**Background**
Filling plants move small steel drums from lines to pallets by hand, and fitters and packers are hurt doing it. They need a floor-standing six-axis industrial robot arm with a drum gripper. We make robots: we have machining, gear cutting, painting and assembly halls, and buy from foundries, forges, die casters, sheet-metal and welding shops, plastics moulders, and makers of drives, bearings and wiring.

**Goals**
- Carry 50 kg at the tool face, gripper included.
- Reach 2,061 mm from the upright axis to the wrist centre, for which the cells are laid out.
- Serve stations all round the base, with no blind sector.
- Turn at 150°/s or more on axes 1 to 3, 220°/s on axes 4 and 5, and 300°/s on axis 6.
- Hold closed drums of 290 mm diameter and up to 20 kg, with two hoops standing out 3 to 10 mm, through the fastest swing at full reach. Loss of air must not drop a drum.
- Return to a taught point within ±0.1 mm.
- If axis 1, 2 or 3 overruns its range at full speed, the arm itself must stop it.
- The gripper's supply lines wear first: they must be changeable without disturbing the arm's own wiring.

**Constraints**
- 500 arms a year; works cost at most €30,000 each, without the cabinet.
- At most 650 kg with gripper, for the plants' forklifts.
- Three-shift duty at 5 to 40 °C, in dust and splashes: IP54 for the arm.
- Existing floor plates: eight M20 bolts, four at 390 × 410 mm and four at 250 × 410 mm.
- Tool face to ISO 9409-1-80-6-M8.
- Existing cabinet: six 200 V servo drives, 24 V for brakes and switches, air at 6 bar; all lines arrive behind the base. Axis positions must survive the cabinet being off.

# The design

**What the drum asks of the joints**

The reach is made of 145 mm from the swivel axis to the shoulder, an 870 mm lower arm, and a 1,025 mm forearm set 210 mm above the elbow: 145 + 870 + √(1,025² + 210²) = 2,061 mm.

A held drum has its centre 615 mm ahead of the tool face, 790 mm from the bend axis: 20 × 9.81 × 0.79 = 155 N·m. The gripper, about 16 kg, adds some 52, and the front of the wrist itself some 8. I rate the bend axis at 216 N·m. That also carries the full 50 kg with its centre 0.42 m from the bend axis, or 0.24 m ahead of the tool face.

At 180°/s and full reach the drum pulls outward with 20 × π² × 2.85 = 563 N. This sizes the grip.

**An arm on one side only**

A lower arm with two cheeks needs a second bearing on the far side. The shoulder motor, 300 mm long, wants that place on the axis. So the arm hangs on one side, on the main bearings inside the reducers. The price is an offset of about 218 mm between payload and beam: 107 N·m of twist, small beside the lifting torque.

A balancer would relieve the shoulder. At full reach the payload asks 50 × 9.81 × 2.34 = 1,150 N·m, and the links about 1,700 by estimated masses. The sum, about 2,900, is within the reducer's 3,136 by only 8%, so I save the balancer's cost unless weighing the links forbids it.

**Wrist motors behind the elbow**

Three wrist motors of 6.2 kg each could sit at the wrist. They would add 18.6 × 9.81 × 1.046 = 191 N·m to an elbow that already needs about 1,030 of its 1,220, and use up the rest. They go behind the elbow.

The price is 12 gears in the wrist and three pairs at the rear. A 34 mm tube drives the bend, and an 18 mm shaft inside it the twist. Mitre pairs and three spur gears in each cheek of the fork lead on to the wrist's reducers. The inner shaft would whirl at about 3,400 rpm and turns at 2,550 at most; one of 13 mm would whirl at 2,450. The wrist axes are coupled, so the controller must add their motions.

Play ahead of a reducer is divided by its ratio: the bend drive's four meshes add up to 0.0085 rad, and 0.0085 / 40 × 175 = 0.04 mm at the tool face.

**Six drives**

One arc minute at the swivel is 0.6 mm at full reach, so I want reducers with very little play. Cycloidal units have it and bring their main bearings along; plain planetary units would need separate ones. With 80% efficiency on the main axes:

- Swivel: 9.8 × 140 × 0.8 = 1,100 N·m, 3,290 at peak. It lifts nothing; the peak brings about 530 kg·m² to full speed in 0.5 s.
- Shoulder: 35 × 118.5 × 0.8 = 3,320 N·m, held to the reducer's 3,136; needed, about 2,900.
- Elbow: 9.8 × 156 × 0.8 = 1,220 N·m; needed, about 1,030. Its reducer is rated 1,568.
- Roll: 370 N·m; needed, about 216 with the wrist bent square. The reducer gives 890 and its bearings 3,300 in tilt, against about 800 at rest.
- Bend: 216 N·m; drum, gripper and wrist front need about 215 with the drum upright, and about 224, some 4% too much, with the gripper tilted 17° up. The reducer gives 245.
- Twist: 147 N·m; a drum gripped at half its height, 239 mm off the axis, needs 47, and the gripper about 15.

The cost aim decides the variety: three motor sizes serve six axes, and bend and twist share one reducer body.

**Iron below the elbow, aluminium beyond**

A kilogram at the wrist costs 9.81 × 1.916 = 19 N·m at the shoulder. So elbow casing, forearm, fork and bend housing are A356-T6, while the lower arm and turning head are ductile iron and the base grey iron. The lower arm is a box about 100 mm wide and at least 203 deep, with 10 mm walls. Even the shoulder's whole peak of 7,840 N·m stresses it to only about 30 N/mm²; stiffness rules, which favours iron.

At 500 a year these pieces are sand castings. Weldments cost hours of fixturing on every arm, and die-casting tools would never be paid back. Castings want draft, 3 mm of stock on machined faces, and core holes, which cup plugs close in the lower arm. Gears are case-hardened 16MnCr5. Brackets are laser-cut and bent, and most gripper pieces are milled from bar or plate, all without tools to pay off.

**A stop that leaves the full circle**

A fixed block 40 mm wide on a 212 mm radius would halt the 30 mm pin 9.5° short of each half turn. So the block slides 41 mm each way on a rod, and the pin passes the half turn by 1.6°. It then folds a steel tube: 55 kN over 50 mm is 2.75 kJ, against about 2.6 kJ in the loaded arm.

Shoulder and elbow have headed pins with polyurethane rings. These cushion an overrun at teaching speed, and the heads then bear peak motor torque. They can't absorb full speed.

**Holding by shape**

Each jaw closes with 0.6 × π/4 × (40² − 16²) × 0.9 = 570 N. Flat pads with friction of 0.2 would hold 2 × 570 × 0.2 = 228 N along the fingers, far below 563. Vees with 30° flanks hold 2 × 570 × tan 30° = 658 N without friction. The upper hoop rests on the pads, and the fingers stay 12 mm off the wall, clear of a 10 mm hoop. The cylinder is bought with check valves that trap its air.

**Wires outside, except through the swivel**

Motors and input gears fill the shoulder and elbow axes, so the harness runs outside, in saddles on brackets. Only the swivel leaves them room in its middle: a fixed tube with a liner of 60 mm bore leads the wires up. Half a turn falls on about 0.3 m of them, 600° a metre, so they run there as loose fine-stranded wires. Two cells behind diodes keep the encoders alive.

From the elbow on, the gripper's hoses and switch lead are a line of their own, tied along the forearm and plugged in above the elbow.

**Order of building**

Base, then head with its reducer, lower arm, elbow and forearm. The long shafts are assembled on the bench and slide in as one; the rear gears, motor plate and wrist motors follow. The wrist is also built on the bench and bolted to the forearm. The harness is threaded from above, so no motor plug passes the swivel. Motors slide out with their gears, which are keyed and clamped, never pressed.

**Check against the brief**

The stops for axes 1 to 3 and the gripper's separate line from base to elbow, both asked for below, aren't yet in the model that follows; they and the controller's speed cap for a held drum must be in place before release.

- Payload 50 kg: not shown yet, with its centre up to 0.24 m ahead of the tool face. The shoulder has only some 8% in hand on estimated masses, and a full drum tilted up takes the bend axis some 4% over its rating, so such poses must be brief until its rear pair has 63 and 39 teeth, not 61 and 41, for 234 N·m. Links and gripper must be weighed; if they use up the 8%, the shoulder needs a balancer or a larger reducer.
- Reach: met, 2,061 mm. Full circle: met, ±180°.
- Speeds: met by motor speed and ratio, 180, 178 and 178°/s, then 250, 250 and 360; to be tested for the shoulder and elbow lifting their full loads at full reach, which takes 2,900 × 3.11 / 0.8 = 11.3 kW from a 5.5 kW motor and 1,030 × 3.11 / 0.8 = 4.0 kW from a 3 kW one. Rated power alone gives about 87 and 133°/s, so for 150°/s the motors are ordered to give 9.5 and 3.4 kW for 2 s, longer than either axis takes through its whole range. That asks 30.6 of the rated 35 N·m, and 8.3 of 9.8. If no maker grants it, they must be larger; whether the cabinet's drives can feed them is open.
- Drum at full swing: met for axis 1 alone, 658 N against 563; missed when axes 1 and 5, or 2 and 3, swing it together at full speed, so the controller slows such moves: unless a switch reports the jaws open, it caps the speeds so that pull and weight together stay below 658 N, which costs cycle time. It also takes axes 2 and 3 together below 150°/s, where the drum pulls with about 1,130 N: the buyer must be asked, or the cylinder be larger and the jaws' rails be held for more than their present 420 N·m. Loss of air: to be tested.
- Repeatability, IP54, three-shift life, duty at 5 to 40 °C and keeping positions: to be tested; reducer and bearing life must also be worked out.
- Stopping an overrun at full speed: to be tested on axis 1 with its motor off, where the tube takes only some 6% more than the arm's own estimated energy, and is renewed with its rod after a hit; missed there with a motor that still drives, and on axes 2 and 3, which rely on motors and brakes. The swivel's tube must fold at (2.6 + 3.29 × 0.05 / 0.212) / 0.05 = 68 kN, plus a tenth for the estimated masses, so 75 kN, with pin, rod and lugs checked for it. A thicker wall alone won't do: the pin pushes the block 33 mm above its rod, and 75 × 0.033 = 2.5 kN·m tip it. Some 1.4 of this bends the rod, which yields at about 1.15, so rod, block and lugs must be worked out anew with the tube. Shoulder and elbow need crushable stops too, sized for full speed, load and a driving motor; these may cost some range.
- Gripper lines: met beyond the elbow, where they unplug; missed from base to elbow, where two hoses and four wires run in the arm's harness. These must become a line that can be drawn out alone.
- Mass: met by estimate, about 570 of 650 kg.
- Floor plate and tool face: met, with M20 holes at 390 × 410 and 250 × 410 mm, and six M8 on an 80 mm circle. Cabinet supply: met in voltages, air and lines; whether its drives can feed the shoulder and elbow motors at 150°/s under full load is open.
- Cost: not costed; quotes and hours must be summed against €30,000. Shared motors, no balancer, sand castings and tool-free brackets serve it.

Other weak spots: reducer suppliers must confirm the short peaks, up to 2.5 times rated, and the roll unit's tilt rating. The elbow's harness clamp passes only about 6 mm from the lower arm's bracket; if the brackets' tolerances add up to that, the outrigger must be longer. Some small hole mouths and cast edges need deburring by hand.

design.py (build123d, millimetres) builds the pieces and their assembly, and ends with product, the parts list, where each made piece names the folder of its shop programs. Its other words: bodies: what moves as one, the first standing still; joins: how the copies of a body hold; joints: a tree, each at 0 in the pose drawn; stops: copies that meet at the end of a range; couples: gears, screws, belts and cables; followers: pushed along until they touch; order: each copy with the way it comes from, and how far; show: about six seconds of the product at work; stands: false if it is held, hung or bolted down; mounted: what a wall, door or bench holds; pushed: stays until it is moved on; yearly: how many are made in a year; spec: the ratings, loads, sizes and flows of such a product; drives: what moves each axis; tools: tool points with their payload; harnesses: wires and cables with their ends, holds and runs, cut to length. Part 1 of 5:

FILE: design.py
"""Six-axis handling robot, 50 kg payload and 2,061 mm reach, with its harness and a two-jaw drum gripper."""

import math
from bisect import bisect
from collections import namedtuple
from contextlib import contextmanager
from functools import cache
from itertools import accumulate

from build123d import *


# ---------------------------------------------------------------- Axes
SHOULDER_X, SHOULDER_Z = 145, 540
LOWER_ARM, ELBOW_RISE, FOREARM, WRIST = 870, 210, 1025, 175
LEAN, PITCH, ROLL, BEND, TWIST = -39, 10.5, 62, 23, -56

# ---------------------------------------------------------------- Fits and standard sizes
STOCK = 3  # on cast faces that are machined
DRAFT = 2
TIGHT, SEATED = 0.01, 0.02  # seats of bearings and keyed gears, each against a shoulder: k5 on journals, N7 in aluminium
PRESSED = 0.09  # on a ground bush in an H7 bore
SHIM = 0.5  # a pack of DIN 988 rings, picked at assembly
EASY, SNUG = 0.04, 0.02  # off a spigot that slides into its seat, and off the pilots that centre motors and reducers (h6 in H6; milled seats are gauged and recut to size)
LEAD = 0.5  # lead-in chamfer
SLOT_PLAY = 1  # a dowel beside a pilot or another dowel stands in a slot that points at it, so that their distance may scatter
EDGE_BREAK = 0.3  # on cut edges that a hand meets: chamfered in the program, brushed or tumbled
CORD, CORD_LEAD = 2, 2.8  # a reducer's O-ring lies in the chamfer of its long pilot bore
GLAND_DEEP, GLAND_WIDE = 1.5, 3  # a motor's O-ring lies clear of its short pilot, which centres it over 2.8 mm or more
THREAD_PITCH = {3: 0.5, 4: 0.7, 5: 0.8, 6: 1, 8: 1.25, 10: 1.5, 12: 1.75, 16: 2}
CLEARANCE = {3: 3.4, 4: 4.5, 5: 5.5, 6: 6.6, 8: 9, 10: 11, 12: 13.5, 16: 17.5}
COUNTERBORE = {4: 8, 5: 10, 6: 11, 8: 14.5, 10: 18, 12: 20}
CAP_HEAD = {3: (5.5, 2.5), 4: (7, 3), 5: (8.5, 4), 6: (10, 5), 8: (13, 6), 10: (16, 8), 12: (18, 10), 16: (24, 14)}  # ISO 4762: head, key
SUNK_HEAD = 2.24  # ISO 10642, in diameters
DRILL_POINT = 140

# A machined feature, cut from one side ("+Z", "-Y", ...) from the level top to the level floor, at spots on the other two axes. A dowel's slot points at centre.
Cut = namedtuple("Cut", "kind side size top floor spots lead centre", defaults=([(0, 0)], 0, (0, 0)))
Turned = namedtuple("Turned", "outer inner ground", defaults=(None, ()))  # outlines (r, z) of a round piece, and what is ground besides its journals
Teeth = namedtuple("Teeth", "module count start end")
Mitre = namedtuple("Mitre", "module count face")
Key = namedtuple("Key", "width height length sunk")  # DIN 6885
Leg = namedtuple("Leg", "outline holes studs windows", defaults=((), (), ()))  # a flat of a bent piece
Bent = namedtuple("Bent", "thickness legs bends", defaults=((),))  # bends: angle, and from where to where across


def ring(radius, count, first=0, about=(0, 0)):
    return [polar(radius, first + 360 * k / count, about) for k in range(count)]


def polar(radius, angle, about=(0, 0)):
    return about[0] + radius * math.cos(math.radians(angle)), about[1] + radius * math.sin(math.radians(angle))


def corners(u, v, about=(0, 0)):
    return [(about[0] + a * u, about[1] + b * v) for a, b in ((1, 1), (-1, 1), (-1, -1), (1, -1))]


def shifted(spots, about):
    return [(about[0] + u, about[1] + v) for u, v in spots]


def mirrored(spots):
    return spots + [(-u, v) for u, v in reversed(spots)]


def stepped(start, *steps, inside=False):
    """The outline (r, z) through steps (diameter, up to z), with a lead-in on every outside corner."""
    way, points = (-1 if inside else 1), []
    for k, (d, end) in enumerate(steps):
        before, after = (min(LEAD, way * (d - steps[n][0]) / 4) if 0 <= n < len(steps) else LEAD for n in (k - 1, k + 1))
        points += [(d / 2 - way * before, start), (d / 2, start + before)] if before > 0 else [(d / 2, start)]
        points += [(d / 2, end - after), (d / 2 - way * after, end)] if after > 0 else [(d / 2, end)]
        start = end
    return points


def bored(start, *steps):
    return stepped(start, *steps, inside=True)


def end_disc(screw, d, thick):
    return Turned([(d / 2, 0), *stepped(0, (d, thick))[2:]], [(CLEARANCE[screw] / 2, 0), (CLEARANCE[screw] / 2, thick)])


def screw_holes(side, d, top, seat, floor, spots):
    """Clearance holes for cap screws, counterbored or spot-faced down to seat."""
    return [Cut("spot", side, COUNTERBORE[d], top, seat, spots), Cut("drill", side, CLEARANCE[d], seat, floor, spots)]


def plug_holes(side, top, seat, floor, spots):
    """A grease way down to floor, with the seat and thread of its plug."""
    return [Cut("spot", side, 18, top, seat, spots), Cut("drill", side, 8.5, seat, floor, spots), Cut("tap", side, 10, seat, seat + math.copysign(13, floor - seat), spots)]


def sunk_holes(side, d, top, floor, spots):
    return [Cut("drill", side, CLEARANCE[d], top, floor, spots), Cut("sink", side, SUNK_HEAD * d, top, top, spots)]


# ---------------------------------------------------------------- Servomotors: flange face on z = 0, shaft toward +z
Motor = namedtuple("Motor", "frame flange stator brake encoder cap pilot pilot_high circle screw shaft shaft_long key centre_tap socket sockets_apart sockets_back o_ring")
BIG_MOTOR = Motor(180, 18, 190, 62, 48, 112, 114.3, 4, 200, 12, 35, 79, Key(10, 8, 56, 5), 8, 36, 48, 28, 120)
MID_MOTOR = Motor(130, 12, 195, 60, 48, 96, 110, 5, 145, 8, 22, 55, Key(6, 6, 40, 3.5), 8, 20, 36, 24, 116)
SMALL_MOTOR = Motor(100, 10, 130, 45, 40, 80, 95, 4, 115, 6, 19, 35, Key(6, 6, 25, 3.5), 6, 20, 36, 20, 90)
ENCODER_SOCKET, SOCKET_OUT = 20, 16  # both sockets stand on the encoder cap
PILOT_SHORT = 0.2  # the pilot ends behind the shaft's shoulder
HUB_RELIEF = 1


def hub_nose(m, start=0):
    """The step with which a gear meets the shaft's shoulder, so that its hub runs clear of the motor's face and seal"""
    return m.shaft + 5, start + HUB_RELIEF


def gland(m, side, level, spots=((0, 0),)):
    """The O-ring's groove under the flange of a main motor"""
    return Cut("gland", side, (m.o_ring + CORD - GLAND_WIDE, m.o_ring + CORD + GLAND_WIDE), level, level - GLAND_DEEP, spots)


# ---------------------------------------------------------------- Reducers: output face on z = 0, the unit toward -z
# A pilot centres each case and each output on its link, and a dowel in a slot of the link clocks it. The case's dowel hole runs through the flange: a gauge pin through the next link enters it at the axis's zero
Reducer = namedtuple("Reducer", "length body flange front back output bore case_screw case_spots output_screw output_spots pin case_pin output_pin cranks", defaults=((),))
ELBOW_SCREWS = [polar(r, 28 + 120 * k + a) for k in range(3) for r, a in ((84, -28), (84, 0), (84, 28), (67, -17), (67, 17), (50, 0))]
CRANK_OPENING = 28  # the grease passes along the crankshafts, from a plug on one side of the unit to a plug on the other
SWIVEL_UNIT = Reducer(100, 310, 368, 35, 65, 260, 130, 12, ring(170, 16, 11.25), 12, ring(108, 18), 10, [(170, 0)], [(90, 0)], ring(87, 3, -90))
SHOULDER_UNIT = Reducer(120, 284, 328, 35, 65, 245, 50, 12, ring(153, 16, 11.25), 12, ring(108, 18), 10, [(0, -153)], [(0, 108)], ring(80, 3, -90))
ELBOW_UNIT = Reducer(100, 224, 270, 23, 45, 190, 28, 10, ring(123, 12, 15), 10, ELBOW_SCREWS, 10, [polar(123, -30)], [polar(84, 88)], ring(61, 3, 88))
ROLL_UNIT = Reducer(80, 184, 222, 22, 47, 170, 72, 8, ring(102, 12, 15), 8, ring(77, 12, 15), 8, [(102, 0)], [(-77, 0)])
TWIST_UNIT = Reducer(62, 113, 133, 17, 38, 94, 30, 5, ring(61.5, 16, 11.25), 6, ring(33, 12, 15), 5, [(61.5, 0)], [(0, -41.5)])
BEND_UNIT = TWIST_UNIT._replace(output_spots=[polar(41.5, way * a) for way in (1, -1) for a in range(42, 133, 18)], output_pin=[(41.5, 0)])  # no screw under the idler
WRIST_UNITS, WRIST_SPIGOT, WRIST_REAR, WRIST_ROOM = (BEND_UNIT, TWIST_UNIT), 10, 96, 99  # behind its spigot a wrist unit is slimmer
WRIST_INPUT, WRIST_INPUT_Z = (12, 28, 24), -43  # the input gear that is sold with it: bore, outside, length
SPIGOT = 5  # how deep a link sits over a reducer's output

# ---------------------------------------------------------------- End stops of the three main axes, 2 degrees or so beyond the controller's limits
# Swivel: a steel tube folds at 55 kN over 50 mm and takes the 2.6 kJ of the loaded arm at full reach and speed. Tube and rod are then renewed.
# Shoulder and elbow: a polyurethane ring cushions an overrun at teaching speed. When it has given a quarter of its wall, the pin's head meets and bears the drive's peak torque.
# The elbow's ring reaches past the lower arm's rounded edge, onto its flank. From full speed, these two axes are stopped by their motors and brakes
Stop = namedtuple("Stop", "pin seat out buffer head", defaults=(0, 0))  # the pin's diameter, how deep it sits and how far it stands out, the diameters of its ring and head
SWIVEL_STOP, SHOULDER_STOP, ELBOW_STOP = Stop(30, 48, 22), Stop(36, 44, 36, 80, 70), Stop(30, 56, 56, 50, 45)
STOP_HEAD, STOP_PRESS = 12, 0.04
HEADED_PIN = {s: Turned(stepped(-s.seat, (s.pin + STOP_PRESS, s.out - STOP_HEAD), (s.head, s.out)), None, (s.pin + STOP_PRESS,)) for s in (SHOULDER_STOP, ELBOW_STOP)}

# ---------------------------------------------------------------- Base
FOOT, FOOT_HIGH = (460, 480), 30
CARRIER_Z, DECK_UNDER = 180, 150
BOX_BACK, BOX_WIDE, BOX_HIGH, BOX_WALL = -398, 340, 175, 13
WINDOW, WINDOW_Z = (264, 104), 88
ANCHORS = corners(195, 205) + corners(125, 205)  # M20
PLATE_SCREWS = corners(141, 61, (0, WINDOW_Z)) + corners(47, 61, (0, WINDOW_Z))
SOCKET_Y = {"power 1": -104, "power 2": -52, "encoders": 52, "user": 104}
SOCKET_SIZE = {name: "16B" if name == "power 1" else "10B" for name in SOCKET_Y}
SOCKET_CUTOUT, SOCKET_HOLES = {"10B": (35, 65), "16B": (35, 85)}, {"10B": (16, 41.5), "16B": (16, 51.5)}  # heavy-duty housings
SOCKET_SPOTS = {name: corners(*SOCKET_HOLES[SOCKET_SIZE[name]], (y, WINDOW_Z)) for name, y in SOCKET_Y.items()}
HATCH_MIDDLE, HATCH_Z, HATCH_WINDOW, HATCH_PAD = (-328, 0), 178, (44, 65), (61, 97)  # over the encoders' cells; half sizes
HATCH_SCREWS = corners(42, 80, HATCH_MIDDLE)
BASE_EARTH, BASE_EARTH_Z = (-304, -45), 156  # a bare ledge under the hatch
# The head's pin pushes a block along a rod until this meets a crush tube, so that the swivel has half a turn each way and no more
STOP_R, STOP_ROD, STOP_ROD_Z, STOP_BLOCK, STOP_TRAVEL, STOP_BED_Z = 212, (25, 330), 199, (40, 40, 69), 41, 172
CRUSH_D, CRUSH_WALL, CRUSH_LONG, CRUSH_FOOT = 40, 2, 74, 4
CRUSH_NOSE = [(CRUSH_D / 2, CRUSH_LONG - 8), (CRUSH_D / 2 - 0.7, CRUSH_LONG)]  # thinner, so that the first fold starts here without a peak
CRUSH_TUBE = Turned(stepped(0, (CRUSH_D, CRUSH_LONG))[:2] + CRUSH_NOSE, bored(0, (STOP_ROD[0] + 0.1, CRUSH_FOOT), (CRUSH_D - 2 * CRUSH_WALL, CRUSH_LONG)))
STOP_LUG, STOP_LUG_WIDE, STOP_CHEEK = 31, 110, 28  # each lug reaches round its tube with two cheeks
STOP_LUG_Y, STOP_LUG_TOP = STOP_TRAVEL + STOP_BLOCK[1] / 2 + CRUSH_LONG, STOP_ROD_Z + 21
STOP_SET_SCREW = [(-STOP_R, STOP_LUG_Y + 15)]
STOP_ROD_CUTS = [Cut("ream", "+Y", STOP_ROD[0], STOP_LUG_Y + STOP_LUG + 1, -STOP_LUG_Y - STOP_LUG - 1, [(-STOP_R, STOP_ROD_Z)])]
STOP_BLOCK_CUTS = [Cut("drill", "+Y", STOP_ROD[0] + 0.25, STOP_BLOCK[1] / 2, -STOP_BLOCK[1] / 2 - 1)]
SWIVEL_ZERO, ZERO_PIN = [(-258, 0)], 8  # a gauge pin through the head's rear tab enters the base
BASE_PLUG, BASE_PLUG_Y, BASE_DRAIN_Y = [(0, 168)], 152, 87
TUBE_D, TUBE_BORE, TUBE_COLLAR, TUBE_SEAT = 75, 66, 88, 10
BASE_CUTS = [
    Cut("face", "-Z", (690, 540), -STOCK, 0, [(-88, 0)]),
    *screw_holes("-Z", 12, DECK_UNDER - 2, DECK_UNDER + 3, CARRIER_Z + 1, SWIVEL_UNIT.output_spots),
    Cut("drill", "-Z", 23, 0, FOOT_HIGH + 2, ANCHORS),
    Cut("ream", "-Z", 20, 0, FOOT_HIGH + 2, corners(160, 205)[1:]),
    Cut("face", "+Z", 340, CARRIER_Z + SPIGOT + STOCK, CARRIER_Z + SPIGOT),
    Cut("bore", "+Z", SWIVEL_UNIT.output, CARRIER_Z + SPIGOT, CARRIER_Z, lead=1),
    Cut("bore", "+Z", TUBE_COLLAR, CARRIER_Z, CARRIER_Z - TUBE_SEAT, lead=LEAD),
    Cut("pocket", "+Z", TUBE_BORE + 6, CARRIER_Z - TUBE_SEAT, DECK_UNDER - 2),
    Cut("spot", "+Z", 40, FOOT_HIGH + 1, FOOT_HIGH - 2, ANCHORS),
    Cut("pocket", "+Z", (170, 204), HATCH_Z + STOCK, HATCH_Z, [HATCH_MIDDLE]),
    Cut("pocket", "+Z", (STOP_BLOCK[0] + 28, 2 * STOP_LUG_Y), STOP_LUG_TOP + 1, STOP_BED_Z, [(-STOP_R, 0)]),
    Cut("slot", "+Z", SWIVEL_UNIT.pin, CARRIER_Z, CARRIER_Z - 11, SWIVEL_UNIT.output_pin),
    Cut("ream", "+Z", ZERO_PIN, HATCH_Z, HATCH_Z - 9, SWIVEL_ZERO),
    Cut("drill", "+Z", 10, CARRIER_Z, BASE_PLUG[0][1] - 5, [(0, BASE_DRAIN_Y)]),
    Cut("spot", "+Z", 16, BASE_EARTH_Z + STOCK + 1, BASE_EARTH_Z, [BASE_EARTH]),
    Cut("tap", "+Z", 6, STOP_LUG_TOP, STOP_ROD_Z + 8, STOP_SET_SCREW),
    Cut("tap", "+Z", 6, BASE_EARTH_Z, BASE_EARTH_Z - 12, [BASE_EARTH]),
    Cut("tap", "+Z", 6, HATCH_Z, BOX_HIGH - BOX_WALL - 3, HATCH_SCREWS),
    Cut("face", "-X", (400, 240), BOX_BACK - 9, BOX_BACK, [(0, WINDOW_Z)]),
    Cut("tap", "-X", 6, BOX_BACK, BOX_BACK + 12, PLATE_SCREWS),
    Cut("pocket", "-X", 14, BOX_BACK, BOX_BACK + 2, SOCKET_SPOTS["power 1"]),  # room for the tips of the largest socket's screws
    *plug_holes("+Y", BASE_PLUG_Y + 8, BASE_PLUG_Y, BASE_DRAIN_Y, BASE_PLUG),
]

# ---------------------------------------------------------------- Turning head
HEAD_UNDER = CARRIER_Z + SWIVEL_UNIT.back
HEAD_RIM, HEAD_ROOF, PLATFORM_Z, PAD_Y, PAD_TOP = 250, 312, 360, 240, 328
HEAD_OUTLINE = [(HEAD_RIM, 266), (220, 279), (210, 304), (166, 314), (140, 334)]
DRUM_R, MOTOR_FACE_Y = 172, 5
OUTPUT_Y = -160  # both main reducers carry the lower arm in this plane
DRUM_FACE_Y = OUTPUT_Y + SHOULDER_UNIT.back
SHOULDER = (SHOULDER_X, SHOULDER_Z)
HEAD_FOOT = [(52, 300), (205, 300), (222, 372), (250, 420), (60, 420)]
REAR_LUG, REAR_LUG_ROOT, STOP_LUG_OUT = [(-84, 532), (-32, 538), (-39, 484), (-84, 508)], [(-60, 532), (-10, 536), (-10, 472), (-60, 492)], 148
FOOT_POCKET = [(78, 340), (164, 337), (168, 364), (80, 367)]
FRONT_LUG = [(210, 376), (232, 319), (206, 296), (176, 300), (178, 364)]
HEAD_TABS = [([(215, 248), (268, 248), (268, 274), (215, 274)], 30), ([(-274, 248), (-236, 248), (-236, 265), (-274, 265)], 16)]  # outline, half width
STOP_PIN_BOSS = ([(184, 256), (240, 256), (240, 302), (184, 306)], 28)  # over the seat of the swivel's stop pin
PAD_X, PAD_WIDE, PAD_HIGH = (-70, 130), 44, (PAD_TOP + 7, 320)  # for the forklift brackets
CENTRE_TEETH, SWIVEL_TEETH = Teeth(2, 100, 0, 20), Teeth(2, 25, 50, 72)
SWIVEL_MOTOR_ANGLE = 135
SWIVEL_MOTOR = polar(CENTRE_TEETH.module * (CENTRE_TEETH.count + SWIVEL_TEETH.count) / 2, SWIVEL_MOTOR_ANGLE)
TUBE_SEAL = (TUBE_D, 95, 10)
EXIT_ANGLE, EXIT_Z = 212, 450  # the harness leaves the head's middle this way
EXIT_FOOT, COWL_NECK = [(176, -38), (176, 38)], 74
EXIT_SCREWS = [polar(v, EXIT_ANGLE + 90, polar(u, EXIT_ANGLE)) for u, v in EXIT_FOOT]
GUIDE_ANGLE, GUIDE_Z = 216, 268
GUIDE_SCREWS = [polar(s, GUIDE_ANGLE + 90, polar(234, GUIDE_ANGLE)) for s in (-10, 10)]
HEAD_BRACKET_SCREWS = [(PAD_X[0], -202), (PAD_X[0], -222)]
SHOULDER_PLUG, SWIVEL_PLUG, SWIVEL_PLUG_Y = [polar(104, 90, SHOULDER)], [(33, 294)], 200
HEAD_CUTS = [
    Cut("face", "-Z", (560, 560), HEAD_UNDER - 8, HEAD_UNDER),
    Cut("bore", "-Z", SWIVEL_UNIT.body, HEAD_UNDER, HEAD_UNDER + 37, lead=CORD_LEAD),
    Cut("pocket", "-Z", 124, HEAD_ROOF - 2, HEAD_ROOF + 2),
    Cut("bore", "-Z", TUBE_SEAL[1], HEAD_ROOF + 2, HEAD_ROOF + 2 + TUBE_SEAL[2], lead=1),
    Cut("pocket", "-Z", TUBE_D + 5, HEAD_ROOF + 2 + TUBE_SEAL[2], PLATFORM_Z - 6),
    Cut("bore", "-Z", SWIVEL_STOP.pin, HEAD_UNDER, HEAD_UNDER + SWIVEL_STOP.seat, [(STOP_R, 0)], LEAD),
    Cut("slot", "-Z", SWIVEL_UNIT.pin, HEAD_UNDER, HEAD_UNDER + 11, SWIVEL_UNIT.case_pin),
    Cut("ream", "-Z", ZERO_PIN, HEAD_UNDER, HEAD_UNDER + 22, SWIVEL_ZERO),
    Cut("tap", "-Z", 12, HEAD_UNDER, HEAD_UNDER + 24, SWIVEL_UNIT.case_spots),
    Cut("pocket", "+Z", (132, 132), PLATFORM_Z + 7, PLATFORM_Z, [SWIVEL_MOTOR]),
    Cut("pocket", "+Z", (100, 140), PLATFORM_Z + 7, PLATFORM_Z, [(-147, -82)]),
    Cut("pocket", "+Z", (70, 70), PAD_TOP + 8, PAD_TOP, [(PAD_X[0], -220)]),
    Cut("pocket", "+Z", 66, GUIDE_Z + 36, GUIDE_Z, [polar(246, GUIDE_ANGLE)]),
    Cut("bore", "+Z", MID_MOTOR.pilot, PLATFORM_Z, PLATFORM_Z - 7, [SWIVEL_MOTOR], LEAD),
    gland(MID_MOTOR, "+Z", PLATFORM_Z, [SWIVEL_MOTOR]),
    Cut("pocket", "+Z", 59, PLATFORM_Z - 7, HEAD_UNDER + 35, [SWIVEL_MOTOR]),
    Cut("tap", "+Z", 8, PLATFORM_Z, PLATFORM_Z - 21, ring(MID_MOTOR.circle / 2, 4, 45, SWIVEL_MOTOR)),
    Cut("tap", "+Z", 6, PLATFORM_Z, PLATFORM_Z - 14, EXIT_SCREWS),
    Cut("tap", "+Z", 6, GUIDE_Z, GUIDE_Z - 14, GUIDE_SCREWS),
    Cut("tap", "+Z", 6, PAD_TOP, PAD_TOP - 12, HEAD_BRACKET_SCREWS),
    Cut("face", "-Y", 2 * DRUM_R + 2, DRUM_FACE_Y - STOCK, DRUM_FACE_Y, [SHOULDER]),
    Cut("bore", "-Y", SHOULDER_UNIT.body, DRUM_FACE_Y, DRUM_FACE_Y + 57, [SHOULDER], CORD_LEAD),
    Cut("bore", "-Y", BIG_MOTOR.pilot, -23, MOTOR_FACE_Y + STOCK + 1, [SHOULDER]),
    Cut("tap", "-Y", 12, DRUM_FACE_Y, DRUM_FACE_Y + 24, shifted(SHOULDER_UNIT.case_spots, SHOULDER)),
    Cut("slot", "-Y", SHOULDER_UNIT.pin, DRUM_FACE_Y, DRUM_FACE_Y + 11, shifted(SHOULDER_UNIT.case_pin, SHOULDER), centre=SHOULDER),
    *[Cut("tap", side, 12, way * PAD_Y, way * (PAD_Y - 20), [(x, z) for x in PAD_X for z in (272, 304)]) for side, way in (("-Y", -1), ("+Y", 1))],
    Cut("face", "+Y", 240, MOTOR_FACE_Y + STOCK, MOTOR_FACE_Y, [SHOULDER]),
    Cut("chamfer", "+Y", BIG_MOTOR.pilot, MOTOR_FACE_Y, 0, [SHOULDER], LEAD),
    gland(BIG_MOTOR, "+Y", MOTOR_FACE_Y, [SHOULDER]),
    Cut("tap", "+Y", 12, MOTOR_FACE_Y, -24, ring(BIG_MOTOR.circle / 2, 4, 45, SHOULDER)),
    Cut("tap", "+Y", 10, MOTOR_FACE_Y, -24, SHOULDER_PLUG),
    *plug_holes("+Y", 220, SWIVEL_PLUG_Y, 128, SWIVEL_PLUG),
]
TUBE_HIGH, LINER_BORE, LINER_START = 165, 60, DECK_UNDER - CARRIER_Z - 4
CABLE_TUBE = Turned(stepped(-TUBE_SEAT, (TUBE_COLLAR + PRESSED, 0), (TUBE_D, TUBE_HIGH)), bored(-TUBE_SEAT, (TUBE_BORE, TUBE_HIGH)), (TUBE_COLLAR + PRESSED, TUBE_D))
LINER_MOUTH = [(LINER_BORE / 2 + out, TUBE_HIGH + z) for out, z in ((0, -6), (1, 2), (4, 6))]  # flared, where the wires sweep round it
TUBE_LINER = Turned(stepped(LINER_START, (TUBE_BORE - 0.4, TUBE_HIGH - 34))[:-1] + stepped(TUBE_HIGH - 30, (TUBE_BORE + PRESSED, TUBE_HIGH), (COWL_NECK, TUBE_HIGH + 6))[1:],
                    [(LINER_BORE / 2 + 1.5, LINER_START), (LINER_BORE / 2, LINER_START + 4), *LINER_MOUTH])  # it keeps the wires off the steel
CENTRE_GEAR_Z, CENTRE_SCREWS = CARRIER_Z + SWIVEL_UNIT.length + 4, ring(55, 6)
CENTRE_GEAR = Turned(stepped(0, (204, 20)), bored(0, (90, 20)))
CENTRE_GEAR_CUTS = sunk_holes("+Z", 6, CENTRE_TEETH.end, -2, CENTRE_SCREWS)
SWIVEL_DISC, SWIVEL_DISC_SEAT = end_disc(MID_MOTOR.centre_tap, 28, 8), 52
SWIVEL_PINION = Turned(stepped(0, hub_nose(MID_MOTOR), (38, 50), (54, 72)), bored(0, (MID_MOTOR.shaft, SWIVEL_DISC_SEAT), (30, 72)))

# ---------------------------------------------------------------- Lower arm: the shoulder axis is y, the elbow lies up z
ARM_PARTING, ARM_INNER, ARM_DISC_Y, ARM_WALL, BRACKET_Y = -188, -168, -195, 10, -272
ARM_PAD_Y, ARM_HUB_BACK = OUTPUT_Y + SPIGOT, OUTPUT_Y - 30
ARM_HUBS = ((0, 170), (LOWER_ARM, 121))
ARM_ROWS = [  # along, back, front, outer face, fullness
    (-138, -62, 62, -203, 3), (-100, -108, 108, -210, 3), (-30, -140, 138, -226, 3), (60, -152, 142, -252, 3.5), (140, -144, 133, -266, 4),
    (230, -116, 121, -268, 5), (330, -95, 117, -268, 5), (440, -82, 121, -268, 5), (540, -80, 127, -268, 5), (640, -81, 135, -262, 5),
    (720, -86, 143, -246, 4.5), (772, -94, 146, -224, 4), (802, -88, 118, -205, 3.5)]
ARM_LUGS = [[(-70, 672), (-104, 684), (-106, 706), (-70, 718)], [(-100, 176), (-146, 214), (-142, 238), (-100, 240)]]
CORE_HOLES, CORE_HOLE_D, CORE_PLUG = [(14, 290), (24, 600)], 50, (55, 8)
SCREW_WALL, HUB_CORE_HOLE, HUB_FLOOR_Y, BEAM_ROOM_Z = (91, 125), (0, 20), -176, 60  # the shoulder's screws pass through a ring of iron between two cored rooms
DISC_CROWN, DISC_CROWN_Y = (98, 110), ARM_DISC_Y - 3  # the raised middle of the elbow's disc
BUNDLE_X = 34
LOWER_PLATE_SCREWS, UPPER_PLATE_SCREWS = [(-34, 142), (-34, 246), (86, 142), (86, 246)], [(-26, 490), (86, 490), (86, 592)]
STOP_PIN, ARM_EARTH = (40, 206), (76, 320)
ARM_BOSSES, ELBOW = [*LOWER_PLATE_SCREWS, *UPPER_PLATE_SCREWS, ARM_EARTH], (0, LOWER_ARM)
ARM_PLUGS, HUB_PLUG, HUB_PLUG_Y = [polar(54, 88, ELBOW), polar(72, 208, ELBOW)], [(0, -84)], -208
ELBOW_SPOTS, ELBOW_ZERO = shifted(ELBOW_SCREWS, ELBOW), shifted(ELBOW_UNIT.case_pin, ELBOW)
ARM_CUTS = [
    *[Cut("face", "+Y", 2 * r + 6, ARM_PAD_Y + STOCK, ARM_PAD_Y, [(0, z)]) for z, r in ARM_HUBS],
    Cut("pocket", "+Y", 64, ARM_PAD_Y + STOCK, ARM_PAD_Y, ELBOW_ZERO),
    Cut("pocket", "+Y", SHOULDER_STOP.buffer, ARM_PAD_Y + STOCK, ARM_PAD_Y, [STOP_PIN]),
    Cut("bore", "+Y", SHOULDER_UNIT.output, ARM_PAD_Y, OUTPUT_Y, lead=1),
    Cut("bore", "+Y", ELBOW_UNIT.output, ARM_PAD_Y, OUTPUT_Y, [ELBOW], 1),
    Cut("bore", "+Y", SHOULDER_STOP.pin, ARM_PAD_Y, ARM_PAD_Y - SHOULDER_STOP.seat, [STOP_PIN], LEAD),
    Cut("bore", "+Y", CORE_PLUG[0], ARM_INNER + 1, ARM_INNER - ARM_WALL - 2, CORE_HOLES),
    Cut("bore", "+Y", CORE_PLUG[0], HUB_FLOOR_Y + 1, ARM_HUB_BACK - 2, [HUB_CORE_HOLE]),
    Cut("slot", "+Y", SHOULDER_UNIT.pin, OUTPUT_Y, OUTPUT_Y - 11, SHOULDER_UNIT.output_pin),
    Cut("drill", "+Y", ELBOW_UNIT.pin - 0.5, OUTPUT_Y, DISC_CROWN_Y - 2, shifted(ELBOW_UNIT.output_pin, ELBOW)),
    Cut("slot", "+Y", ELBOW_UNIT.pin, OUTPUT_Y, OUTPUT_Y - 11, shifted(ELBOW_UNIT.output_pin, ELBOW), centre=ELBOW),
    Cut("ream", "+Y", ELBOW_UNIT.pin, ARM_PAD_Y, DISC_CROWN_Y - 2, SHOULDER_UNIT.case_pin + ELBOW_ZERO),
    Cut("pocket", "-Y", 38, BRACKET_Y - STOCK, BRACKET_Y, ARM_BOSSES),
    *screw_holes("-Y", 12, -266, OUTPUT_Y - 27, OUTPUT_Y + 1, SHOULDER_UNIT.output_spots),
    *screw_holes("-Y", 10, -222, OUTPUT_Y - 24, OUTPUT_Y + 1, ELBOW_SPOTS),
    Cut("tap", "-Y", 6, BRACKET_Y, BRACKET_Y + 29, ARM_BOSSES),
    *plug_holes("-Y", DISC_CROWN_Y - 1, ARM_DISC_Y + 1, OUTPUT_Y + 1, ARM_PLUGS),
    *plug_holes("-Y", HUB_PLUG_Y - 8, HUB_PLUG_Y, OUTPUT_Y + 1, HUB_PLUG),
]

# ---------------------------------------------------------------- Elbow casing: the elbow axis is y, the forearm points along x
ELBOW_R, NOSE_R = 138, 114
ELBOW_FACE_Y = OUTPUT_Y + ELBOW_UNIT.back
MOTOR_X, GEAR_CASE_X, GEAR_FLOOR_X, GEAR_FRONT_X, NOSE_X = 60, 80, 144, 158, 215
ROLL_OUTPUT_X = NOSE_X + ROLL_UNIT.back
ROLL_AXIS = (0, ELBOW_RISE)
CASE_HALF, CASE_TOP, PLATE_UNDER = 158, 372, 136
GEAR_CASE = [(0, 131), (CASE_HALF, 136), (CASE_HALF, 300), (66, CASE_TOP + 1), (0, CASE_TOP + STOCK)]
CASING_NECK, NECK_Y = [(10, 100), (110, 30), (178, 78), (208, 120), (208, 170), (GEAR_CASE_X + 1, 170), (GEAR_CASE_X + 1, 127), (10, 127)], -112  # it joins drum and gear case over the drum's whole width
NECK_POCKET = [(135, 64), (169, 88), (176, 102), (144, 120), (92, 118)]
ELBOW_STOP_PIN, ELBOW_STOP_BOSS = (198, 141), [(130, 134), (190, 109), (228, 119), (228, 170), (130, 176)]
EYE_SEAT = [(150, 148)]  # for a lifting eye
LUG_HOLE, LOWER_LUG_Y = [(-50, -147)], -100  # for the shipping strut
CASING_LUGS = [[(-128, 40), (-145, 116), (-122, 139), (-30, 138), (-30, 110)], [(-72, -112), (-62, -160), (-38, -162), (-30, -128)]]
LUG_Y, CLIP_BOSS, CLIP_BOSS_Y = (72, 112), (192, 290), 104
REAR_MODULE, GEAR_WIDE = 2, 12
WHEEL_COUNT, PINION_COUNT = {"roll": 69, "bend": 61, "twist": 37}, {"roll": 33, "bend": 41, "twist": 25}
MOTOR_ANGLE, CAP_TURN = {"roll": 90, "bend": 180, "twist": 0}, {"roll": -7, "bend": 180, "twist": 0}
GEAR_X = {"twist": 84, "bend": 106, "roll": 124}
MOTOR_SPOT = {name: polar(REAR_MODULE * (WHEEL_COUNT[name] + PINION_COUNT[name]) / 2, a, ROLL_AXIS) for name, a in MOTOR_ANGLE.items()}
PINION_HOLE = {name: REAR_MODULE * (count + 2) + 3 for name, count in PINION_COUNT.items()}
WRIST_MOTORS = list(MOTOR_SPOT.values())
CASE_SCREWS, CASE_DOWELS = [(50, 150), *mirrored([(126, 154), (138, 278), (64, 345)]), (-56, 154)], mirrored([(104, 326)])
TOP_CLAMP_X, HOOD_SCREW_X, SADDLE_HOLES = 144, 98, 80
TOP_SCREWS = [(x, way * SADDLE_HOLES / 2) for x in (TOP_CLAMP_X, HOOD_SCREW_X) for way in (-1, 1)]
SIDE_SCREWS = [(140, 250), (136, 272), (138, 176)]
ELBOW_PLUGS, CASE_PLUGS = [(-76, 0)], [(-84, 296), (0, 165)]
USER_PLATE_SCREWS = [(90, 316), (114, 298)]
CASING_CUTS = [
    Cut("face", "-Y", 2 * ELBOW_R + 2, ELBOW_FACE_Y - STOCK, ELBOW_FACE_Y),
    Cut("bore", "-Y", ELBOW_UNIT.body, ELBOW_FACE_Y, ELBOW_FACE_Y + 57, lead=CORD_LEAD),
    Cut("bore", "-Y", MID_MOTOR.pilot, -20, MOTOR_FACE_Y + 1),
    Cut("tap", "-Y", 10, ELBOW_FACE_Y, ELBOW_FACE_Y + 22, ELBOW_UNIT.case_spots),
    Cut("slot", "-Y", ELBOW_UNIT.pin, ELBOW_FACE_Y, ELBOW_FACE_Y + 11, ELBOW_UNIT.case_pin),
    Cut("face", "-Y", (200, 240), -CASE_HALF - STOCK, -CASE_HALF, [(150, 210)]),
    Cut("bore", "-Y", ELBOW_STOP.pin, -CASE_HALF, ELBOW_STOP.seat - CASE_HALF, [ELBOW_STOP_PIN], LEAD),
    Cut("spot", "-Y", 22, -CASE_HALF, 2 - CASE_HALF, EYE_SEAT),
    Cut("tap", "-Y", 10, 2 - CASE_HALF, 22 - CASE_HALF, EYE_SEAT),
    Cut("tap", "-Y", 6, -CASE_HALF, 14 - CASE_HALF, SIDE_SCREWS),
    Cut("tap", "-Y", 8, LOWER_LUG_Y, LOWER_LUG_Y + 16, LUG_HOLE),
    Cut("face", "+Y", 174, MOTOR_FACE_Y + STOCK, MOTOR_FACE_Y),
    Cut("chamfer", "+Y", MID_MOTOR.pilot, MOTOR_FACE_Y, 0, lead=LEAD),
    gland(MID_MOTOR, "+Y", MOTOR_FACE_Y),
    Cut("tap", "+Y", 8, MOTOR_FACE_Y, -20, ring(MID_MOTOR.circle / 2, 4, 45)),
    Cut("tap", "+Y", 10, MOTOR_FACE_Y, -21, ELBOW_PLUGS),
    Cut("tap", "+Y", 6, CLIP_BOSS_Y, CLIP_BOSS_Y - 14, [CLIP_BOSS]),
    Cut("face", "-X", (350, 271), GEAR_CASE_X - 9, GEAR_CASE_X, [(0, 275)]),
    Cut("strip", "-X", (2 * CASE_HALF + 20, 24), GEAR_CASE_X - 9, GEAR_CASE_X, [(0, 141)]),  # behind the drum the joint face runs out into the air, so that the plate's cast edge meets nothing
    Cut("tap", "-X", 8, GEAR_CASE_X, GEAR_CASE_X + 22, CASE_SCREWS),
    Cut("ream", "-X", 6, GEAR_CASE_X, GEAR_CASE_X + 9, CASE_DOWELS),
    Cut("face", "+X", 2 * NOSE_R + 6, NOSE_X + 14, NOSE_X, [ROLL_AXIS]),
    Cut("bore", "+X", ROLL_UNIT.body, NOSE_X, NOSE_X - 35, [ROLL_AXIS], CORD_LEAD),
    Cut("tap", "+X", 8, NOSE_X, NOSE_X - 23, shifted(ROLL_UNIT.case_spots, ROLL_AXIS)),
    Cut("slot", "+X", ROLL_UNIT.pin, NOSE_X, NOSE_X - 9, shifted(ROLL_UNIT.case_pin, ROLL_AXIS), centre=ROLL_AXIS),
    Cut("face", "+Z", (130, 190), CASE_TOP + STOCK, CASE_TOP, [(119, 0)]),
    Cut("tap", "+Z", 6, CASE_TOP, CASE_TOP - 14, TOP_SCREWS),
]
PILOT_FLOOR_X = MOTOR_X + SMALL_MOTOR.pilot_high - PILOT_SHORT + GLAND_DEEP  # a wrist motor's flange is too narrow for a groove: its pilot presses the O-ring on this floor
MOTOR_PLATE_CUTS = [
    Cut("face", "+X", (370, 300), GEAR_CASE_X + STOCK, GEAR_CASE_X, [(0, 253)]),
    Cut("bore", "+X", 28, GEAR_CASE_X, GEAR_CASE_X - 9, [ROLL_AXIS], LEAD),
    Cut("face", "-X", (370, 300), MOTOR_X - STOCK, MOTOR_X, [(0, 253)]),
    Cut("bore", "-X", SMALL_MOTOR.pilot, MOTOR_X, PILOT_FLOOR_X, WRIST_MOTORS, LEAD),
    Cut("ream", "-X", 6, MOTOR_X, GEAR_CASE_X + 0.5, CASE_DOWELS[:1]),
    Cut("slot", "-X", 6, MOTOR_X, GEAR_CASE_X + 0.5, CASE_DOWELS[1:], centre=CASE_DOWELS[0]),
    *[Cut("pocket", "-X", d, PILOT_FLOOR_X, GEAR_CASE_X + 1, [MOTOR_SPOT[name]]) for name, d in PINION_HOLE.items()],
    Cut("spot", "-X", COUNTERBORE[8], MOTOR_X, MOTOR_X + 9, CASE_SCREWS),
    Cut("tap", "-X", 6, MOTOR_X, MOTOR_X + 14, [s for m in WRIST_MOTORS for s in ring(SMALL_MOTOR.circle / 2, 4, 45, m)] + USER_PLATE_SCREWS),
]
MOTOR_PLATE_HOLES = [Cut("drill", "-X", CLEARANCE[8], MOTOR_X + 9, GEAR_CASE_X + 2, CASE_SCREWS), Cut("tap", "-X", 10, MOTOR_X, GEAR_CASE_X + 4, CASE_PLUGS)]
HOOD = [(14, CASE_TOP), (12, 398), (36, 432), (112, 444), (114, CASE_TOP)]
HOOD_HALF, HOOD_WALL = 52, 6
HOOD_PANEL = [(21, 380), (20, 396), (40, 424), (104, 434), (104, 414), (42, 380)]  # raised on its side, above a slanting step
HOOD_CUTS = [
    Cut("face", "-Z", (160, 160), CASE_TOP - 7, CASE_TOP, [(64, 0)]),
    *screw_holes("+Z", 6, 446, CASE_TOP + 4, CASE_TOP - 1, TOP_SCREWS[2:]),
]

# ---------------------------------------------------------------- Wrist: its centre is the origin, the bend axis is y
TRANSFER = Teeth(1.5, 38, 0, GEAR_WIDE)
IDLER_X = -TRANSFER.module * TRANSFER.count
CROSS_X = 2 * IDLER_X
FORK_BACK, FORK_R, FORK_DISC_R, FORK_GAP_Y, FORK_DISC_Y = -178, 45, 52, 52, -103
HOUSING_R, HOUSING_RING, HOUSING_Y, BEND_RANGE = 50, 68, 50, 125
BEND_SEAT_Y, FLANGE_THICK = -86, 18  # the bend unit's carrier stands on the fork, and its case turns with the housing
BEND_CASE_Y, HOUSING_NOSE = BEND_SEAT_Y + BEND_UNIT.back, WRIST - FLANGE_THICK - TWIST_UNIT.back
HOUSING_OUTLINE = [(40, 0), (HOUSING_R - 1, 50), (HOUSING_R, 84), (HOUSING_RING, HOUSING_NOSE - 16), (HOUSING_RING, HOUSING_NOSE + 9)]
BEND_OVERRUN, BEND_CLEAR, BEND_ZERO = 2, 2.5, [(54, 0)]  # the fork is hollowed for the housing; a gauge pin through its lug enters the housing at zero
GEAR_ROOM, COVER_THICK = 16, 13
CHEEK = {"twist": ("+Y", 1, 66), "bend": ("-Y", -1, 97)}  # side, its sign, and how far out the gear room's floor lies
TRUNNION_D, TRUNNION_SEAT, TRUNNION_COLLAR, GEAR_ROOM_D = 55, 57.5, 62, 64
TRUNNION_SEAL = (TRUNNION_D, 72, 7)
FORK_SCREWS, FORK_DOWEL = corners(66, 14) + corners(54, 35), [(66, 0)]  # far enough out for a straight driver along the forearm
FORK_ROOT = [(FORK_BACK - 6, -78, 78, 52, 3.4), (-166, -79, 78, 52, 3.4), (-150, -90, 80, 50.5, 3.6), (-132, -110, 85, 48, 3.8), (CROSS_X - 2, -117, 88, 46, 4), (-74, -117, 88, 46, 4)]  # x, across, half height, fullness
GEAR_SEATS = [(0, 0), (IDLER_X, 0), (CROSS_X, 0)]
COVER_SCREWS = [polar(39, way * angle, seat) for angle, seat in zip((25, 90, 130), GEAR_SEATS) for way in (1, -1)]
COVER_DOWELS = [(-86, 32), (-86, -32)]
COVER_PLUG = [(-86, 0)]
MITRE_PLUG, MITRE_PLUG_Z = [(CROSS_X - 28, 0)], 45  # the mitres' room is filled from one side and drained from the other
SMALL_MITRE, LARGE_MITRE = Mitre(2.5, 16, 6.5), Mitre(3, 20, 9)
MITRE_ADDENDUM, MITRE_DEDENDUM, MITRE_BACKLASH, BACKLASH, PRESSURE_ANGLE = 0.85, 1.1, 0.05, 0.03, 20  # each gear of a pair is thinned by the backlash
SMALL_SEAT, LARGE_SEAT = 36, 38  # from the cones' apex to the bearing behind each mitre gear; a shim between the two sets the cone into mesh
GEAR_KEY, SHAFT_KEY, TUBE_KEY, INPUT_KEY = Key(5, 5, 12, 3), Key(4, 4, 12, 2.5), Key(5, 3, 14, 1.9), Key(4, 4, 20, 2.5)


def cheek_cuts(name):
    side, way, floor = CHEEK[name]
    rim = floor + GEAR_ROOM
    return [
        Cut("face", side, (290, 170), way * (rim + 5), way * rim, [(IDLER_X, 0)]),
        Cut("pocket", side, GEAR_ROOM_D, way * rim, way * (floor - 4)),
        Cut("pocket", side, GEAR_ROOM_D, way * rim, way * floor, GEAR_SEATS[1:] if way > 0 else GEAR_SEATS[1:2]),
        Cut("pocket", side, TRUNNION_SEAT - 0.5, way * (floor - 4), way * (floor - 18)),
        Cut("chamfer", side, TRUNNION_SEAT, way * (floor - 4), way * (floor - 5), lead=LEAD),
        Cut("bore", side, 28, way * floor, way * (floor - 7), [(IDLER_X, 0)], LEAD),
        Cut("pocket", side, 23, way * (floor - 7), way * (floor - 8), [(IDLER_X, 0)]),
        Cut("tap", side, 4, way * rim, way * (rim - 10), COVER_SCREWS),
        Cut("ream", side, 4, way * rim, way * (rim - 7), COVER_DOWELS),
    ]


FORK_CUTS = [
    Cut("face", "-X", (220, 150), FORK_BACK - 5, FORK_BACK),
    Cut("bore", "-X", 68, FORK_BACK, CROSS_X - LARGE_SEAT, lead=1),
    Cut("pocket", "-X", 65, CROSS_X - LARGE_SEAT, CROSS_X - 19),
    Cut("pocket", "-X", 47, CROSS_X - 19, CROSS_X - 4),
    Cut("tap", "-X", 8, FORK_BACK, FORK_BACK + 23, FORK_SCREWS),
    Cut("ream", "-X", 8, FORK_BACK, FORK_BACK + 10, FORK_DOWEL),
    Cut("wall", "+X", (20, 150), FORK_DISC_R + 1, -FORK_DISC_R - 0.5, [(BEND_SEAT_Y + 10, 0)]),
    *cheek_cuts("twist"),
    Cut("bore", "+Y", 47, CHEEK["twist"][2], SMALL_SEAT, [(CROSS_X, 0)], LEAD),
    Cut("pocket", "+Y", 44, SMALL_SEAT, -2, [(CROSS_X, 0)]),
    Cut("ream", "+Y", BEND_UNIT.pin, FORK_GAP_Y + 15, FORK_GAP_Y - 1, BEND_ZERO),
    *cheek_cuts("bend"),
    Cut("line", "-Y", TRUNNION_SEAT, 4 - CHEEK["bend"][2], CHEEK["twist"][2] - 3),
    Cut("bore", "-Y", 68, -CHEEK["bend"][2] - GEAR_ROOM, -LARGE_SEAT, [(CROSS_X, 0)], LEAD),
    Cut("pocket", "-Y", 65, -LARGE_SEAT, -19, [(CROSS_X, 0)]),
    Cut("pocket", "-Y", 40, -19, 0, [(CROSS_X, 0)]),
    *screw_holes("-Y", 6, -CHEEK["bend"][2] - GEAR_ROOM, BEND_SEAT_Y - 11, BEND_SEAT_Y + 1, BEND_UNIT.output_spots),
    Cut("spot", "-Y", COUNTERBORE[6], -CHEEK["bend"][2] - GEAR_ROOM, BEND_SEAT_Y - 11, BEND_UNIT.output_pin),
    Cut("ream", "-Y", BEND_UNIT.pin, BEND_SEAT_Y - 11, BEND_SEAT_Y + 1, BEND_UNIT.output_pin),
    *[Cut(kind, side, size, way * top, way * floor, MITRE_PLUG) for side, way in (("+Z", 1), ("-Z", -1)) for kind, size, top, floor in (("spot", 18, 52, MITRE_PLUG_Z), ("tap", 10, MITRE_PLUG_Z, 28))],
]
COVER_CUTS = [  # it lies on z = 0
    Cut("face", "-Z", (290, 170), -STOCK, 0, [(IDLER_X, 0)]),
    Cut("bore", "-Z", 28, 0, 7 + SHIM, GEAR_SEATS, LEAD),
    Cut("pocket", "-Z", 23, 7 + SHIM, 8.5, GEAR_SEATS),
    Cut("ream", "-Z", 4, 0, 4, COVER_DOWELS[:1]),
    Cut("slot", "-Z", 4, 0, 4, COVER_DOWELS[1:], centre=COVER_DOWELS[0]),
    Cut("spot", "+Z", 11, COVER_THICK, 4, COVER_SCREWS),
    Cut("drill", "+Z", CLEARANCE[4], 4, -1, COVER_SCREWS),
    Cut("spot", "+Z", 20, COVER_THICK + 1, 9, COVER_PLUG),
    Cut("tap", "+Z", 10, 9, -4, COVER_PLUG),
]
INPUT_SEAT, INPUT_SPACER = 54, 10
INPUT_CLIP_X, BORE_CLIP = INPUT_SEAT + 24 + INPUT_SPACER + SHIM, (41, 49.5, 1.75)  # DIN 472, 47 x 1.75
SUPPORT_Y, HOUSING_PLUG, HOUSING_PLUG_Z = 34, [(0, 14)], -42
BEND_ROOM_Y, TWIST_ROOM_X = BEND_SEAT_Y + BEND_UNIT.length + 6, WRIST - FLANGE_THICK - TWIST_UNIT.length - 1
HOUSING_CUTS = [
    Cut("face", "+X", 2 * HOUSING_RING + 8, HOUSING_NOSE + 5, HOUSING_NOSE),
    Cut("bore", "+X", TWIST_UNIT.body, HOUSING_NOSE, HOUSING_NOSE - WRIST_SPIGOT - 1, lead=LEAD),
    Cut("pocket", "+X", WRIST_ROOM, HOUSING_NOSE - WRIST_SPIGOT - 1, TWIST_ROOM_X),
    Cut("bore", "+X", 47, TWIST_ROOM_X, INPUT_SEAT, lead=LEAD),
    Cut("pocket", "+X", 44, INPUT_SEAT, 18),
    Cut("recess", "+X", (46, BORE_CLIP[1]), INPUT_CLIP_X + BORE_CLIP[2] + 0.1, INPUT_CLIP_X),
    Cut("tap", "+X", 5, HOUSING_NOSE, HOUSING_NOSE - 11, TWIST_UNIT.case_spots),
    Cut("slot", "+X", TWIST_UNIT.pin, HOUSING_NOSE, HOUSING_NOSE - 6, TWIST_UNIT.case_pin),
    Cut("face", "+Y", 132, HOUSING_Y + 5, HOUSING_Y),
    Cut("bore", "+Y", 72 - SEATED, HOUSING_Y, SUPPORT_Y, lead=LEAD),
    Cut("pocket", "+Y", 67, SUPPORT_Y, BEND_ROOM_Y - 1),
    Cut("ream", "+Y", BEND_UNIT.pin, HOUSING_Y, HOUSING_Y - 8, BEND_ZERO),
    Cut("face", "-Y", 2 * HOUSING_RING + 4, BEND_CASE_Y - 6, BEND_CASE_Y),
    Cut("bore", "-Y", BEND_UNIT.body, BEND_CASE_Y, BEND_CASE_Y + WRIST_SPIGOT + 1, lead=LEAD),
    Cut("pocket", "-Y", WRIST_ROOM, BEND_CASE_Y + WRIST_SPIGOT + 1, BEND_ROOM_Y),
    Cut("tap", "-Y", 5, BEND_CASE_Y, BEND_CASE_Y + 11, BEND_UNIT.case_spots),
    Cut("slot", "-Y", BEND_UNIT.pin, BEND_CASE_Y, BEND_CASE_Y + 6, BEND_UNIT.case_pin),
    *plug_holes("-Z", HOUSING_PLUG_Z - 5, HOUSING_PLUG_Z, -28, HOUSING_PLUG),
]

# ---------------------------------------------------------------- Forearm, along x from the elbow
FOREARM_END = FOREARM + FORK_BACK
FOREARM_FLANGE, FOREARM_WALL, FORK_FLANGE = 14, 8, (156, 104, 42)
FOREARM_TIP = FOREARM + CROSS_X - LARGE_SEAT - 15 - SHIM  # its spigot centres the fork, and holds the bend mitre gear's bearing
LINE_D, CLIP_THICK, CLIP_REACH, CLIP_SKEW = 15, 1.5, 16, 55  # the tool line and its clips
TIES, WRIST_TIE_X, TIE_RISE = [(51.5, 535), (50, 745)], 110, LINE_D / 2 + 2
FOREARM_OUTLINE = [(68, 282), (63, 350), (54, 420), (52, 480), *TIES, (47, 830)]  # radius, x
FOREARM_PADS, FOREARM_PAD_Y = (600, 786), -57
NOSE_SEAL, NOSE_SEAL_X = (34, 52, 8), FOREARM_END - 8  # on the bend tube: it keeps the mitres' grease in the wrist

FOREARM_CUTS = [
    Cut("face", "-X", 230, ROLL_OUTPUT_X - SPIGOT - 5, ROLL_OUTPUT_X - SPIGOT),
    Cut("bore", "-X", ROLL_UNIT.output, ROLL_OUTPUT_X - SPIGOT, ROLL_OUTPUT_X, lead=1),
    Cut("back", "-X", (139, 226), ROLL_OUTPUT_X + FOREARM_FLANGE, ROLL_OUTPUT_X + FOREARM_FLANGE + 10),
    Cut("drill", "-X", CLEARANCE[8], ROLL_OUTPUT_X, ROLL_OUTPUT_X + FOREARM_FLANGE + 1, ROLL_UNIT.output_spots),
    Cut("slot", "-X", ROLL_UNIT.pin, ROLL_OUTPUT_X, ROLL_OUTPUT_X + FOREARM_FLANGE + 1, ROLL_UNIT.output_pin),
    Cut("pocket", "-X", 27, ROLL_OUTPUT_X - SPIGOT, ROLL_OUTPUT_X + FOREARM_FLANGE + 1, ROLL_UNIT.case_pin),  # at zero, the collar of a gauge pin in the reducer's case lies in this notch
    Cut("face", "+X", 176, FOREARM_TIP + 5, FOREARM_TIP),
    Cut("spigot", "+X", (68 - EASY, 176), FOREARM_TIP, FOREARM_END, lead=LEAD),
    Cut("pocket", "+X", 59, FOREARM_TIP, NOSE_SEAL_X),
    Cut("bore", "+X", NOSE_SEAL[1], NOSE_SEAL_X, NOSE_SEAL_X - NOSE_SEAL[2], lead=LEAD),
    Cut("back", "+X", (104, 170), FOREARM_END - FOREARM_FLANGE, FOREARM_END - FOREARM_FLANGE - 10),
    Cut("drill", "+X", CLEARANCE[8], FOREARM_END, FOREARM_END - FOREARM_FLANGE - 1, FORK_SCREWS),
    Cut("slot", "+X", 8, FOREARM_END, FOREARM_END - FOREARM_FLANGE - 1, FORK_DOWEL),
]
FOREARM_PAD_CUTS = [Cut("tap", "-Y", 6, FOREARM_PAD_Y, FOREARM_PAD_Y + 8, [(x + way * 12, 0) for x in FOREARM_PADS for way in (-1, 1)])]


# ---------------------------------------------------------------- Gears and shafts of the wrist drives, each along its own z
# At full speed the spur pairs reach 15 m/s or less and the mitres at 5, dipping in semi-fluid grease (NLGI 00).
def tip(teeth):
    return teeth.module * (teeth.count + 2)


def mitre_blank(mitre, back, *steps):
    """The outline of a mitre gear whose cones meet at z = 0, with the steps of its shank."""
    r, rise = mitre.module * mitre.count / 2, MITRE_ADDENDUM * mitre.module / math.sqrt(2)
    toe = 1 - mitre.face / (r * math.sqrt(2))
    return [(toe * (r + rise), toe * (r - rise)), (r + rise, r - rise), (2 * r - back, back), (steps[0][0] / 2, back), *stepped(back, *steps)[2:]]


def keyseat(key, shaft, middle):
    return Cut("keyseat", "+X", (key.width, key.length), shaft / 2 + 0.5, shaft / 2 - key.sunk, [(0, middle)])


PINION_START = MOTOR_X + SMALL_MOTOR.pilot_high
PINION_TEETH = {name: Teeth(REAR_MODULE, PINION_COUNT[name], x - PINION_START, x - PINION_START + GEAR_WIDE) for name, x in GEAR_X.items()}
PINION_DISC, PINION_DISC_SEAT, MITRE_DISC = end_disc(SMALL_MOTOR.centre_tap, 25, 4), PINION_TEETH["twist"].end, end_disc(4, 16, 3.5)
PINION_HUB = 36  # each pinion runs on its motor's two bearings alone. The longest, for the roll, bears 160 N at rated and 470 N at peak torque, 70 from the flange
PINION = {name: Turned(stepped(0, hub_nose(SMALL_MOTOR), (PINION_HUB, t.start), (tip(t), t.end)),
                       bored(0, (SMALL_MOTOR.shaft, PINION_DISC_SEAT), *[(25.5, t.end)] * (t.end > PINION_DISC_SEAT))) for name, t in PINION_TEETH.items()}
WHEEL = {name: Teeth(REAR_MODULE, count, 0, GEAR_WIDE) for name, count in WHEEL_COUNT.items()}
ROLL_WHEEL, ROLL_WHEEL_SCREWS = Turned(stepped(0, (tip(WHEEL["roll"]), GEAR_WIDE), (82, 21)), bored(0, (42, 8), (38, 18), (ROLL_UNIT.bore, 21))), ring(29.5, 6)
ROLL_WHEEL_CUTS = screw_holes("-Z", 5, 0, 7, 19, ROLL_WHEEL_SCREWS)
BEND_WHEEL = Turned(stepped(0, (tip(WHEEL["bend"]), GEAR_WIDE), (42, 17), (36, 18)), bored(0, (30, 18)))
TWIST_WHEEL = Turned(stepped(-4, (18, -3), (28, 0), (tip(WHEEL["twist"]), GEAR_WIDE)), bored(-4, (12, GEAR_WIDE)))
APEX_X = FOREARM + CROSS_X
ROLL_SEAL = (32, 45, 7)  # it keeps the gear case's grease out of the forearm, and slides on the bend tube's ground track at 6.2 m/s at most
SHAFT_CLIP, BEND_TUBE_START = (28.6, 36, 1.5), GEAR_X["bend"] - 5  # DIN 471, 30 x 1.5
CLIP_GROOVE = (SHAFT_CLIP[0], GEAR_X["bend"] - SHAFT_CLIP[2] - 0.1, GEAR_X["bend"])
# Both long shafts are locked at the wrist, both ways; places count from the cones' apex. A circlip on shims holds the bend mitre gear in its bearing, and two
# dog-point screws hold the tube in the gear by a groove. The twist shaft's bearing is clamped between its gear and a washer, and a circlip holds it in the bend mitre gear
HUB_CLIP, HUB_CLIP_Z, HUB_END = (37.5, 47, 1.75), LARGE_SEAT + 15 + SHIM, 68  # DIN 471, 40 x 1.75
PILOT_CLIP, PILOT_Z, PILOT_BACK, PILOT_WASHER = (28, 33.3, 1.2), 28, 35, (12.1, 23, 2)
DOG_SCREW, DOG_POINT, DOG_Z = (5, 6), (3.5, 1.25), 62  # ISO 4028, M5 x 6
TUBE_NOSE, TUBE_END_X, INNER_SEAL = 28, APEX_X - 39, (18, 24, 4)  # a seal in each end of the tube runs on the twist shaft
DOG_GROOVE = (TUBE_NOSE - 2, APEX_X - DOG_Z - DOG_POINT[0] / 2 - 0.1, APEX_X - DOG_Z + DOG_POINT[0] / 2 + 0.1)
HUB_GROOVE, PILOT_GROOVE = (HUB_CLIP[0], HUB_CLIP_Z - 0.1, HUB_CLIP_Z + HUB_CLIP[2]), (PILOT_CLIP[1], PILOT_Z - PILOT_CLIP[2], PILOT_Z + 0.1)
BEND_TUBE = Turned(stepped(BEND_TUBE_START, (30 + TIGHT, GEAR_X["roll"] + 7), (ROLL_SEAL[0], GEAR_X["roll"] + 32), (NOSE_SEAL[0], APEX_X - HUB_END), (TUBE_NOSE + TIGHT, TUBE_END_X)),
                   bored(BEND_TUBE_START, (INNER_SEAL[1], BEND_TUBE_START + INNER_SEAL[2]), (21, TUBE_END_X - INNER_SEAL[2]), (INNER_SEAL[1], TUBE_END_X)), ROLL_SEAL[:1])
BEND_TUBE_CUTS = [keyseat(TUBE_KEY, 30, GEAR_X["bend"] + 9), keyseat(TUBE_KEY, TUBE_NOSE, APEX_X - 52)]
# Between its two bearings it would whirl at 3,400 rpm; it turns at 2,550 at most
TWIST_SHAFT = Turned(stepped(GEAR_CASE_X - 8, (12 + TIGHT, GEAR_X["twist"] + GEAR_WIDE), (INNER_SEAL[0], APEX_X - PILOT_BACK - PILOT_WASHER[2]), (12 + TIGHT, APEX_X - 15)))
TWIST_SHAFT_CUTS = [keyseat(SHAFT_KEY, 12, GEAR_X["twist"] + 4), keyseat(SHAFT_KEY, 12, APEX_X - 26.5), Cut("tap", "+Z", 4, APEX_X - 15, APEX_X - 25)]
SMALL_DRIVE = Turned(mitre_blank(SMALL_MITRE, 23, (23, PILOT_Z), (20 + TIGHT, PILOT_BACK - 0.3)))
SMALL_TOE = SMALL_DRIVE.outer[0][1]
SMALL_DRIVE = SMALL_DRIVE._replace(inner=bored(SMALL_TOE, (12, SMALL_DRIVE.outer[-1][1])))
LARGE_DRIVE = Turned(mitre_blank(LARGE_MITRE, 35, (46, LARGE_SEAT - SHIM), (40 + TIGHT, HUB_END)))
LARGE_TOE = LARGE_DRIVE.outer[0][1]
LARGE_DRIVE = LARGE_DRIVE._replace(inner=[(20, LARGE_TOE), (20, 25), *bored(25, (32 - TIGHT, PILOT_BACK), (TUBE_NOSE, HUB_END))])
LARGE_DRIVE_CUTS = [Cut("tap", side, DOG_SCREW[0], way * 20.5, way * 12, [(0, DOG_Z)]) for side, way in (("+Y", 1), ("-Y", -1))]
TWIST_GEAR_Y, BEND_GEAR_Y = CHEEK["twist"][2] + 2, CHEEK["bend"][2] + 2
